**To:** Design
**Subject:** Upper guide roller for a van's sliding side door

Garages replace these guides when the old one wears out or seizes and the door starts to drag or rattle. We want a repair part that holds the top of the door in its roof track and steers it through the front curve. We expect to sell 50,000 a year. One part number must serve left and right doors.

**Track (fixed by the van)**
- A flat floor, with two running walls square to it, 20 mm apart.
- The roof of the channel is 40 mm above the floor.
- The door-side wall is a 2 mm lip that hangs from the roof and ends 25 mm above the floor. The floor ends flush with the lip's outer face.
- At the front the track curves inward. The inner wall's radius is 200 mm.

**Door arm (fixed by the van)**
- A flat pad parallel to the floor and 10 mm below it. The door's height settles within 1 mm.
- One M8 flange bolt from above, flange 17.9 mm across, tightened to 20 N m. It stands 42 mm from the channel's mid-plane.
- The fitter needs at least 8 mm of in-and-out adjustment to set the door flush, and it must not slip in use.

**Loads and duty**
- 200 N sideways, in either direction. In the curve it can all fall on one point of contact.
- 150 N down on the floor at the same time.
- Nothing may yield at 1.5 times these loads.
- Drag along the track at full load: 15 N at most.
- Door speed up to 1 m/s.

**Limits**
- Length along the track: 75 mm at most.
- Mass: 150 g at most.
- -30 to +80 °C, with rain, dust and road salt. No servicing after fitting.

Processes and suppliers are open.

**Design reasoning**

## What the track and the door ask

The guide has two jobs at right angles. It resists 200 N between the walls, and it carries 150 N on the floor. The 15 N drag limit is 4% of the two loads together, so both contacts must roll.

The worst case is the curve, where one side contact takes all 200 N. At 1.5 times the load that is 300 N, with 225 N on the floor.

The way in is narrow. The bracket must pass under the lip, 25 mm above the floor, then drop past the floor's edge to a pad 10 mm below it.

## Two rollers between the walls, one wheel on the floor

| Option | Worked at the brief's limits | Result |
|---|---|---|
| Plastic shoe between the walls | 0.2 × 200 N = 40 N of drag | Fails |
| One side roller | Above the wheel, its support would run through the wheel; beside it, the part is handed | Fails |
| Two side rollers, wheel between | Symmetric; they can share the load on the straight | Chosen |
| Side rollers on dry plain bores | 0.2 × 200 × 4.5/9.5 = 19 N | Fails |
| Side rollers on greased plain bores | 0.1 × 200 × 4.5/9.5 = 9.5 N | Chosen |
| Side rollers on ball bearings | Less drag, but 100,000 more bearings a year, each needing a tyre | Not needed |
| Steel side rollers | About 2.05 cm³ each; steel adds 13 g apiece, so 141 g becomes 167 g | Fails |
| Floor wheel on a greased 6 mm plain pin | Adds 0.1 × 150 × 3/13.25 = 3.4 N | Uses up the drag margin |
| Floor wheel on a ball bearing | Adds almost no bearing friction | Chosen |

With rolling resistance added, I estimate 12 N in all. A plain floor wheel would take that past 15 N.

## Threading the bracket past lip and floor

The wheel is 26.5 mm across, so its axis runs about 13 mm above the floor. The side rollers stand on two legs whose front faces are 20.2 mm above the floor, 4.7 mm below the lip's edge. Each roller has a neck that lifts its 8 mm tread to between 26.7 and 35.2 mm above the floor, wholly opposite the lip. The pin heads reach 36.4 mm, below the 40 mm roof.

The side axles are 47 mm apart. That leaves 3.4 mm between wheel and legs and gives 66 mm overall.

From the legs the sheet turns down into an upright shelf, then a ramp at 38° to it leads out to the land on the arm's pad. The floor's edge comes closest to the ramp midway round the curve, and more than 2.5 mm remains.

## One sheet from bolt to axles

The bracket is one piece of 3.42 mm S355. From here on I describe it turned a quarter, with the land upright, the shelf level and the wheel's pin hanging down. Two notches divide the shelf's front into three fingers. The outer two bend to form the legs, and the middle one stays level as a tab for the wheel's pin.

The critical place in the legs is where they join the shelf. About 8 mm behind the leg's face the strip is 15.5 mm wide:

- Section modulus: 15.5 × 3.42²/6 = 30.2 mm³.
- Stress: 200 N × 18.9 mm / 30.2 mm³ = 125 MPa.

The notch raises this locally. I estimate a peak of 195 MPa, or 293 MPa at 1.5 times the load, against a yield of 355 MPa. In 3 mm sheet the peak would grow by (3.42/3)² to 253 MPa, and 1.5 times that is 380 MPa, which fails. A 5 mm radius widens each leg into the shelf.

The land is 22 mm wide between creases, which leaves a flat of about 20.9 mm for the 17.9 mm bolt flange. Beside it two wings are pressed 3 mm forward and run into the ramp as gussets.

The slot is 19 × 10 mm and gives an M8 bolt 19 - 8 = 11 mm of travel. At both ends the flange still sits wholly on the flat land, so 11 mm uses all the room there is. With the bolt at the far end, the land beside the slot is also heavily loaded. Where the flange first grips it, the bending is 200 × 39.6 + 150 × 38.5 = 13,700 N mm. A tip of 12.5 mm radius, just enough for the flange, would let the flanks taper there to about 190 mm⁴ / 3.8 mm = 50 mm³. The stress would be 274 MPa, or 411 MPa at 1.5 times the load, above yield. The tip's radius is therefore 18 mm, which sets each flank 2.9 mm further out and adds 5 g. That gives about 285 mm⁴ / 3.5 mm = 81 mm³ and 169 MPa, or 254 MPa at 1.5 times the load. Even if the wings didn't help, the section would be 31.3 × 3.42²/6 = 61 mm³ and see 225 MPa, or 337 MPa at 1.5 times the load, still below yield.

## Holding the adjustment by friction

At 20 N m the bolt clamps with about 20/(0.2 × 0.008) = 12.5 kN. With friction of 0.1 that resists 1,250 N of sliding, against 200 N. One loaded roller also twists the bracket about the bolt with 200 N × 23.5 mm = 4.7 N m. The clamped face resists about 1,250 N × 7 mm = 8.7 N m. That is the thinner margin.

## Pins that neither tilt nor turn

Each side pin is a cantilever with a 9 mm journal. Its shoulder is drawn against the leg by a 6.5 mm riveted tail. With the roller out against the head, the load acts 10.9 mm from the leg:

- Journal: 200 × 10.9 / 71.6 mm³ = 30 MPa.
- Tail: 200 × 10.9 / 27.0 mm³ = 81 MPa nominal. A 0.4 mm root radius limits the peak, estimated at 150 MPa.

The journal is 14.1 mm long and the roller takes up 13.7 mm of it. The 0.4 mm left over is end play that riveting can't remove.

The wheel's pin has a 13 mm collar under the tab and a 10.5 mm rivet head above. The load acts 12 mm below the tab. If the 6 mm neck carried all the bending, it would see 150 × 12 / 21.2 mm³ = 85 MPa, and the collar relieves it.

## Keeping the plain bores alive

The bore's parallel land is centred under the tread, so the load doesn't tip the roller. About 6 mm of it bears: 200/(9 × 6) = 3.7 MPa. At a door speed of 1 m/s the bore slides at 0.47 m/s, too much for dry acetal at that pressure. Three grooves along the land therefore hold lithium grease.

## Pieces and how they are made

| Piece | No. | Material | Process at this volume | What it asks of the shape |
|---|---|---|---|---|
| Bracket | 1 | S355, black electrocoat | Progressive die, restruck, pierced | One thickness; round notches; holes at least a sheet thickness from an edge |
| Side pin | 2 | C10C, zinc plated | Cold headed | Steps that shrink away from the head |
| Side roller | 2 | Acetal | Injection moulded, parted at the crown | Draft on neck and bore; gates in the neck's end, off the tread |
| Centre pin | 1 | C10C, zinc plated | Cold headed, then shank, seat and hollow end turned | Collar as the widest part |
| Centre tyre | 1 | PA6 | Injection moulded round the bearing | Crown falling both ways from the parting line |
| Bearing | 1 | Bought, 626-2Z/C3 | – | Clamped by its inner ring only |

The bearing is 6 × 19 × 6 mm. Its shields keep the grease in, and its C3 clearance allows for the tyre shrinking onto it.

## Order of assembly

1. Coat the bracket and plate the pins.
2. Mould the tyre round the bearing and check that it turns.
3. Put the bare centre pin through the tab from below, support its collar and rivet the top. The bearing isn't on yet, so it sees none of this force.
4. Slide on the wheel, support the top head and roll the pin's hollow end over the inner ring.
5. Grease the side rollers and slide them on their pins.
6. Put each pin through its leg, support the head and rivet the tail.

## Check against the brief

| Target | Verdict |
|---|---|
| 50,000 a year | Not shown yet: dies, heading and moulds suit it, but cycle times and cavities must be worked out with suppliers, for 100,000 side rollers and pins too |
| Left and right doors | Met: symmetric |
| Fits the track | Met: 19 mm rollers between 20 mm walls; 3.6 mm under the roof; 2.2 mm from tab to lip; over 2.5 mm at the floor's edge in the curve |
| Meets the arm's pad | Met: land 10.2 mm below the floor, within the door's 1 mm |
| 8 mm of adjustment | Met: 11 mm, from 37 to 48 mm off the mid-plane |
| Adjustment doesn't slip | To be tested; twist is the thin margin |
| No yield at 1.5 times the load | Missed at the side rollers' crown. The rest is to be tested; the leg's root and the side pin's tail root govern |
| Drag of 15 N at most | To be tested; estimated at 12 N without the seals listed below |
| 1 m/s | To be tested, for heat and wear in the plain bores |
| 75 mm along the track | Met: 66 mm |
| 150 g | Met: 141 g |
| Climate, salt, no servicing | Open: the bores, bearing and set heads need the better protection listed below, then testing |

There are five weak spots. I accept only the last, which costs moulding time; the others must be put right before release:

- The side rollers' crown gives a small contact patch and will flatten a little at the full 200 N. The brief lets nothing yield even at 300 N, so before release the tread must become nearly cylindrical, with just enough crown to spare its edges when the pin tilts, worked out at 80 °C and for the wheel's tyre too. The model doesn't have these new treads yet.
- Their bores are greased once and are open to dirt. If the grease is lost, they alone drag at 19 N, so each roller needs a light seal at both ends, which isn't drawn yet and must also keep the drag within 15 N.
- The wheel's bearing has shields, which leave a gap for salt water. A 626 with rubber seals should replace it, once it's shown that they survive the tyre's moulding and keep the drag within 15 N.
- The pins are plated before riveting, so the set heads carry thinner zinc. They need a protective coat after riveting, a step that the order of assembly still lacks.
- The side roller is 4.9 mm thick under its tread, which slows moulding. Coring it there would hollow it under the load.

design.py (build123d, millimetres) builds the pieces and their assembly, and ends with product, the parts list, where each made piece names the folder of its shop programs. Its other words: bodies: what moves as one, the first standing still; joins: how the copies of a body hold; joints: a tree, each at 0 in the pose drawn; order: each copy with the way it comes from, and how far; show: about six seconds of the product at work; stands: false if it is held, hung or bolted down; mounted: what a wall, door or bench holds; set: formed after fitting; part_of: the larger machine; carries: the load of its use; yearly: how many are made in a year; spec: the ratings, loads, sizes and flows of such a product.

FILE: design.py
"""Upper guide for a van's sliding door: a pressed bracket with two plain rollers and one ball-bearing roller."""
from math import degrees, radians, sin, tan

from build123d import *


sheet = 3.42
axle_x, axle_z = 23.5, 9.5
leg_w, leg_bend_r = 14.5, 3.5
shelf_z, shelf_bend_r = 27, 4
ramp_y, ramp_angle = 15, 38
land_y, land_w = 27, 22
knee_r, crease_r = 1.8, 2  # coined creases round the land; S355MC bends to half its thickness
wing_step, wing_angle, wing_r = 3, 30, 8  # depth of the gussets
tip_z, tip_r, flank_angle = 66.5, 18, 34  # the broad tip keeps the flanks wide beside the slot
flare_y, flare_angle = 9, 3.5
slot_z, slot_l, slot_w = 52, 19, 10  # ISO 273 coarse clearance for the van's M8 flange bolt
centre_y, tab_r = 7, 9.5
notch_y, leg_root_r, tab_root_r = 10, 5, 1.7  # each leg widens into the shelf where it is bent hardest
side_hole_d, centre_hole_d = 6.5, 6
root_r = 0.4  # of a side pin's tail, and the rolled-in edge of its hole, which is pierced from the front
tail_play = 0.25  # of a pin's tail in its hole, until riveting swells it
form_half, overrun = 40, 5  # the pressed form runs on past the trimmed edges

# Side roller
roller_d, roller_l = 19, 14.5
tread_w, tread_crown, tread_edge_r = 8, 0.6, 0.7
neck_d, recess_d, recess_depth = 14.5, 14.5, 0.8  # depth of the recess
ribs, rib_w, hub_d, pocket_depth = 2, 2, 12.4, 2.5  # cored out round the pin's head, solid under the crown
bore_play, end_play = 0.2, 0.4
grooves, groove_r = 3, 0.5  # along the bore's land, filled with lithium grease on assembly
draft_angle, bore_draft = 1, 0.5
gates, gate_d, gate_circle_d = 3, 1.6, 12  # pin gates in the neck's end
dimple_r, dimple_depth, pip_h = 3, 0.4, 0.3  # the pip that a gate leaves lies sunk, clear of the leg

# Side pin
head_d, head_h, head_r = 12.5, 2, 0.8
head_flat_d, head_crown = 9, 0.25
journal_d = 9  # runs greased
tail_head_d, tail_head_h = 9.5, 1.8

# Centre tyre, on a shielded 626 bearing whose C3 clearance leaves room for the tyre's shrinkage
tyre_d, tyre_w, tyre_crown = 26.5, 9, 0.7
seam_w, seam_h = 0.2, 0.1
tyre_drop = 12  # from the tab's underside to the crown
tyre_recess_d = 20.5
lip_d, lip_h = 17.5, 0.7
bearing_bore, bearing_d, bearing_w = 6, 19, 6  # ISO 15, size 626
inner_ring_d, ring_gap, ring_chamfer = 10.2, 0.2, 0.3

# Centre pin
rivet_d, rivet_h = 10.5, 1.5
collar_d, collar_h, shank_d = 13, 4.4, 10
rings, ring_pitch, ring_r, ring_depth = 4, 0.8, 0.4, 0.1  # fine turned rings on the shank
shoulder_d = 9  # abutment for the 626 bearing, clear of its shield
seat_d = bearing_bore - 0.04  # f8 once plated: a slip fit in the 626's inner ring, which stands still and is clamped
hollow_d, point_angle = 4.2, 140  # the end is drilled, so that it rolls over without swelling the seat
spread_d, spread_h, spread_r = 8, 0.8, 0.6  # the rolled lip

edge_r = 0.4  # small corner radii of pins and rollers
side_load, centre_load = 200, 150  # greatest working loads in newtons

leg_in, leg_out = axle_x - leg_w / 2, axle_x + leg_w / 2
under_z = shelf_z - sheet
journal_l = roller_l - recess_depth + end_play
land_l = tread_w - 2 * recess_depth  # the parallel part of a roller's bore, centred under the crown
shoulder_drop = tyre_drop - bearing_w / 2
point_h = hollow_d / 2 / tan(radians(point_angle / 2))
UP, DOWN = (Align.CENTER, Align.CENTER, Align.MIN), (Align.CENTER, Align.CENTER, Align.MAX)
BEARING_IN_TYRE = Pos(0, 0, -bearing_w / 2)


def mirrored(half):
    return half + [(-x, y) for x, y in reversed(half)]


def nearest(sketch, point):
    return sketch.vertices().sort_by_distance(point)[0]


def form(depth):
    """The solid behind the bracket's front face (depth 0) or behind its back face (depth = sheet)."""
    high, back = tip_z + overrun, land_y + sheet + 2 * overrun
    top, land, wing = shelf_z - depth, land_y + depth, land_y - wing_step + depth
    foot_y = ramp_y + depth * tan(radians(ramp_angle / 2))
    crease_x = land_w / 2 + depth * tan(radians(wing_angle / 2))
    wing_x = crease_x + wing_step / tan(radians(wing_angle))
    with BuildPart() as body:
        with BuildSketch(Plane.YZ) as side:  # legs, shelf and ramp
            Polygon((depth, -overrun), (back, -overrun), (back, top + (back - foot_y) * tan(radians(ramp_angle))), (foot_y, top), (depth, top), align=None)
            fillet(nearest(side, (depth, top)), leg_bend_r + sheet - depth)
            fillet(nearest(side, (foot_y, top)), shelf_bend_r + depth)
        extrude(amount=form_half, both=True)
        with BuildSketch() as plan:  # flat land between two gusset wings
            Polygon(*mirrored([(crease_x, land), (wing_x, wing), (form_half, wing), (form_half, back)]), align=None)
            fillet([nearest(plan, (x, land)) for x in (-crease_x, crease_x)], crease_r + depth)
            fillet([nearest(plan, (x, wing)) for x in (-wing_x, wing_x)], wing_r + sheet - depth)
        extrude(amount=high)
        knee = body.edges().filter_by_position(Axis.Y, wing - 0.01, land + 0.01).filter_by(lambda e: e.bounding_box().max.Z < tip_z)
        fillet(knee.filter_by_position(Axis.Z, top, tip_z), knee_r + depth)
        with Locations((0, notch_y, top)):  # between the legs the shelf stays level
            Box(tab_r + leg_in, 2 * tab_r, top + overrun, align=(Align.CENTER, Align.MAX, Align.MAX))
    return body.part


def make_bracket():
    front, back = form(0), form(sheet)
    apex_z = tip_z - tip_r + tip_r / sin(radians(flank_angle))
    flank_z = apex_z - form_half / tan(radians(flank_angle))
    flare_x = leg_out + (form_half - flare_y) * tan(radians(flare_angle))
    axles = [(-axle_x, axle_z), (axle_x, axle_z)]
    with BuildPart() as bracket:
        add(front)
        add(back, mode=Mode.SUBTRACT)
        with BuildSketch(Plane.XZ) as face:  # flange with its round tip and slot, legs with round ends
            Polygon((0, apex_z), *mirrored([(-form_half, flank_z), (-form_half, axle_z)]), align=None)
            fillet(nearest(face, (0, apex_z)), tip_r)
            with Locations(*axles):
                Circle(leg_w / 2)
                Circle(side_hole_d / 2, mode=Mode.SUBTRACT)
            with Locations((0, slot_z)):
                SlotOverall(slot_l, slot_w, rotation=90, mode=Mode.SUBTRACT)
        extrude(amount=form_half, both=True, mode=Mode.INTERSECT)
        with BuildSketch() as plan:  # two legs and the round tab, with notches between them
            Polygon(*mirrored([(leg_in, notch_y), (leg_in, -overrun), (leg_out, -overrun), (leg_out, flare_y), (flare_x, form_half)]), align=None)
            with Locations((0, centre_y + tab_r)):
                SlotOverall(4 * tab_r, 2 * tab_r, rotation=90)
            fillet([nearest(plan, (x, notch_y)) for x in (-leg_in, leg_in)], leg_root_r)
            fillet([nearest(plan, (x, notch_y)) for x in (-tab_r, tab_r)], tab_root_r)
            with Locations((0, centre_y)):
                Circle(centre_hole_d / 2, mode=Mode.SUBTRACT)
        extrude(amount=tip_z + overrun, mode=Mode.INTERSECT)
        legs = bracket.faces().filter_by(Plane.XZ).group_by(Axis.Y)[0]
        fillet([hole.edge() for leg in legs for hole in leg.inner_wires()], root_r)
    return bracket.part


def make_side_roller():
    """Axis z; the neck's end is at z = 0."""
    lean, flare = tan(radians(draft_angle)), tan(radians(bore_draft))
    rim, bore = roller_d / 2 - tread_crown, (journal_d + bore_play) / 2
    tread_z, floor_z = roller_l - tread_w, roller_l - recess_depth
    floor_r = recess_d / 2 - recess_depth * lean
    mouth, root = (bore, floor_z), (neck_d / 2, tread_z)
    with BuildPart() as roller:
        with BuildSketch(Plane.XZ) as section:
            with BuildLine():
                Polyline((rim, roller_l), (recess_d / 2, roller_l), (floor_r, floor_z), mouth, (bore, floor_z - land_l),
                         (bore + (floor_z - land_l) * flare, 0), (neck_d / 2 - tread_z * lean, 0), root, (rim, tread_z))
                ThreePointArc((rim, tread_z), (roller_d / 2, roller_l - tread_w / 2), (rim, roller_l))
            make_face()
            for corner in ((rim, roller_l), (rim, tread_z), root):
                fillet(nearest(section, corner), tread_edge_r)
            chamfer(nearest(section, mouth), edge_r)
        revolve(axis=Axis.Z)
        with BuildSketch(Plane.XY.offset(floor_z)):  # pockets between the ribs
            Circle(floor_r)
            Circle(hub_d / 2, mode=Mode.SUBTRACT)
            with PolarLocations(floor_r, ribs, start_angle=90):
                Rectangle(floor_r, rib_w, mode=Mode.SUBTRACT)
        extrude(amount=-pocket_depth, taper=draft_angle, mode=Mode.SUBTRACT)
        fillet(roller.edges(Select.LAST).group_by(Axis.Z)[0], edge_r)
        with Locations((0, 0, floor_z)), PolarLocations(bore, grooves, start_angle=90):  # grease grooves
            Cylinder(groove_r, land_l, align=DOWN, mode=Mode.SUBTRACT)
        with Locations((0, 0, dimple_depth)), PolarLocations(gate_circle_d / 2, gates):  # gate pips in their dimples
            with Locations((0, 0, -dimple_r)):
                Cylinder(dimple_r, neck_d / 2, rotation=(0, 90, 0), mode=Mode.SUBTRACT)
            Cylinder(gate_d / 2, 2 * pip_h)
    return roller.part


def make_side_pin():
    """As riveted. Axis z; the shoulder that bears on the leg is at z = 0."""
    top, tail_z = journal_l + head_h, -sheet - tail_head_h
    rim, root = (head_d / 2, top - head_crown), (journal_d / 2, journal_l)
    tail_rim, tail_root = (tail_head_d / 2, tail_z), (side_hole_d / 2, 0)
    with BuildPart() as pin:
        with BuildSketch(Plane.XZ) as section:
            Polygon((0, tail_z), tail_rim, (tail_head_d / 2, -sheet), (side_hole_d / 2, -sheet), tail_root, (journal_d / 2, 0),
                    root, (head_d / 2, journal_l), rim, (head_flat_d / 2, top), (0, top), align=None)
            fillet([nearest(section, rim), nearest(section, tail_rim)], head_r)
            fillet(nearest(section, root), edge_r)
            fillet(nearest(section, tail_root), root_r)
        revolve(axis=Axis.Z)
    return pin.part


def make_centre_pin():
    """As riveted above the tab and rolled over below the bearing. Axis z; the collar's face under the tab is at z = 0."""
    with BuildPart() as pin:
        Cylinder(collar_d / 2, collar_h, align=DOWN)
        fillet(pin.edges().sort_by(Axis.Z)[0], edge_r)
        Cylinder(shank_d / 2, shoulder_drop, align=DOWN)
        fillet(pin.edges(Select.LAST).filter_by(GeomType.CIRCLE).sort_by(Axis.Z)[-1], edge_r)
        chamfer(pin.edges().sort_by(Axis.Z)[0], (shank_d - shoulder_d) / 2)
        with Locations(*[(0, 0, -collar_h - (k + 1) * ring_pitch) for k in range(rings)]):
            Torus(shank_d / 2 + ring_r - ring_depth, ring_r, mode=Mode.SUBTRACT)
        with Locations((0, 0, -shoulder_drop)):
            Cylinder(seat_d / 2, bearing_w, align=DOWN)
        with Locations((0, 0, -shoulder_drop - bearing_w)):
            Cylinder(spread_d / 2, spread_h, align=DOWN)
            Cylinder(hollow_d / 2, spread_h, align=DOWN, mode=Mode.SUBTRACT)
            Cone(hollow_d / 2, 0, point_h, align=UP, mode=Mode.SUBTRACT)
        fillet(pin.edges().group_by(Axis.Z)[0], spread_r)
        Cylinder(centre_hole_d / 2, sheet, align=UP)
        with Locations((0, 0, sheet)):
            Cylinder(rivet_d / 2, rivet_h, align=UP)
        fillet(pin.edges().sort_by(Axis.Z)[-1], edge_r / 2)
    return pin.part


def make_bearing_inner():
    with BuildPart() as ring:
        Cylinder(inner_ring_d / 2, bearing_w, align=UP)
        Hole(bearing_bore / 2)
    return ring.part


def make_bearing_outer():
    """The balls, cage and shields are drawn as one with the outer ring"""
    with BuildPart() as ring:
        Cylinder(bearing_d / 2, bearing_w, align=UP)
        chamfer(ring.edges().filter_by(GeomType.CIRCLE), ring_chamfer)
        Hole(inner_ring_d / 2 + ring_gap)
    return ring.part


def make_centre_tyre():
    """Axis z; the mould's seam runs round the crown at z = 0."""
    outer_ring = BEARING_IN_TYRE * make_bearing_outer()
    crown, lip_z = tyre_d / 2 - seam_h, bearing_w / 2 + lip_h
    rim, floor = (crown - tyre_crown, tyre_w / 2), (tyre_recess_d / 2, lip_z)
    with BuildPart() as tyre:
        with BuildSketch(Plane.XZ) as section:
            with BuildLine():
                TangentArc((crown, seam_w / 2), rim, tangent=(0, 1))
                Polyline(rim, (tyre_recess_d / 2, tyre_w / 2), floor, (lip_d / 2, lip_z), (lip_d / 2, 0), (tyre_d / 2, 0), (crown, seam_w / 2))
            make_face()
            fillet([nearest(section, rim), nearest(section, floor)], edge_r)
            mirror(about=Plane.XZ)
        revolve(axis=Axis.Z)
        add(outer_ring, mode=Mode.SUBTRACT)
    return tyre.part


if __name__ == "__main__":
    side_roller, side_pin = make_side_roller(), make_side_pin()
    side_axles = [Location((x, 0, axle_z), (90, 0, 0)) for x in (-axle_x, axle_x)]
    wheel = Location((0, centre_y, under_z - tyre_drop))
    assembly = Compound(children=[
        Location() * make_bracket(),  # Bracket-1
        *[axle * side_pin for axle in side_axles],  # Side pin
        *[axle * Pos(0, 0, end_play / 2) * side_roller for axle in side_axles],  # Side roller
        Location((0, centre_y, under_z)) * make_centre_pin(),  # Centre pin-1
        wheel * BEARING_IN_TYRE * make_bearing_inner(),  # Bearing inner ring-1
        wheel * BEARING_IN_TYRE * make_bearing_outer(),  # Bearing outer ring-1
        wheel * make_centre_tyre(),  # Centre tyre-1
    ])


def door_at(travel):
    """How far each roller has turned when the door has slid so far along its track."""
    side, centre = round(degrees(2 * travel / roller_d)), round(degrees(2 * travel / tyre_d))
    return {"left roller": side, "right roller": side, "centre roller": centre}


product = {
    "name": "Upper guide roller for a van's sliding door",
    "yearly": 50000,
    "part_of": "sliding side door of a van",
    "stands": False,
    "mounted": ["Bracket-1"],  # the van's bolt clamps the land, anywhere along the slot
    "pieces": {
        "Bracket": {"folder": "bracket", "material": "structural steel S355", "finish": "black paint"},
        "Side pin": {"folder": "side_pin", "material": "cold-heading steel C10C", "finish": "zinc steel", "set": True},
        "Side roller": {"folder": "side_roller", "material": "acetal (POM)", "finish": "black plastic"},
        "Centre pin": {"folder": "centre_pin", "material": "cold-heading steel C10C", "finish": "zinc steel", "set": True},
        "Centre tyre": {"folder": "centre_tyre", "material": "PA6", "finish": "black plastic"},
        "Bearing inner ring": {"bought": "BEARING 626-2Z/C3", "material": "bearing steel 100Cr6"},
        "Bearing outer ring": {"bought": "BEARING 626-2Z/C3", "material": "bearing steel 100Cr6"},
    },
    "bodies": {"bracket": ["Bracket-1"], "left": ["Side roller-1"], "right": ["Side roller-2"], "centre": ["Centre tyre-1", "Bearing outer ring-1"]},
    "joins": [
        ["Side pin-1", "Bracket-1", "stake"],
        ["Side pin-2", "Bracket-1", "stake"],
        ["Centre pin-1", "Bracket-1", "stake"],
        ["Centre pin-1", "Bearing inner ring-1", "stake"],  # slid onto its seat, then clamped by the rolled end
        ["Centre tyre-1", "Bearing outer ring-1", "overmould"],
    ],
    "joints": [
        {"name": "left roller", "type": "hinge", "on": "bracket", "moves": "left", "at": [-axle_x, 0, axle_z], "axis": [0, 1, 0]},
        {"name": "right roller", "type": "hinge", "on": "bracket", "moves": "right", "at": [axle_x, 0, axle_z], "axis": [0, 1, 0]},
        {"name": "centre roller", "type": "hinge", "on": "bracket", "moves": "centre", "at": [0, centre_y, under_z - tyre_drop], "axis": [0, 0, 1]},
    ],
    "order": [
        {"group": "wheel", "steps": [{"put": ["Bearing inner ring-1", "Bearing outer ring-1"]}, {"put": ["Centre tyre-1"], "from": [0, 0, 1], "travel": 15}]},
        # Bore and grooves are greased before each roller goes on its pin
        {"group": "left axle", "steps": [{"put": ["Side pin-1"]}, {"put": ["Side roller-1"], "from": [0, 1, 0], "travel": 25}]},
        {"group": "right axle", "steps": [{"put": ["Side pin-2"]}, {"put": ["Side roller-2"], "from": [0, 1, 0], "travel": 25}]},
        {"put": ["Bracket-1"]},
        {"put": ["Centre pin-1"], "from": [0, 0, -1], "travel": 35},  # riveted now, with its bare collar on a cupped anvil
        {"put": ["@wheel"], "from": [0, 0, -1], "travel": 20},
        {"put": ["@left axle"], "from": [0, -1, 0], "travel": 20},
        {"put": ["@right axle"], "from": [0, -1, 0], "travel": 20},
    ],
    "show": [{"move": door_at(200), "seconds": 3}, {"move": door_at(0), "seconds": 3}],
    "carries": [
        {"on": ["Side roller-1", "Side roller-2"], "newtons": side_load, "way": [0, 0, 1]},  # the track's walls push either way
        {"on": ["Centre tyre-1"], "newtons": centre_load, "way": [0, -1, 0]},  # the track's floor
    ],
    "spec": {
        "size": [2 * axle_x + roller_d, journal_l + head_h + land_y + sheet, tip_z],
        "grams": 141,
        "loads": [  # in the track's curve one roller takes all of the side load
            {"on": "Side roller-1", "newtons": side_load, "way": [0, 0, 1]},
            {"on": "Side roller-2", "newtons": side_load, "way": [0, 0, -1]},
        ],
    },
}
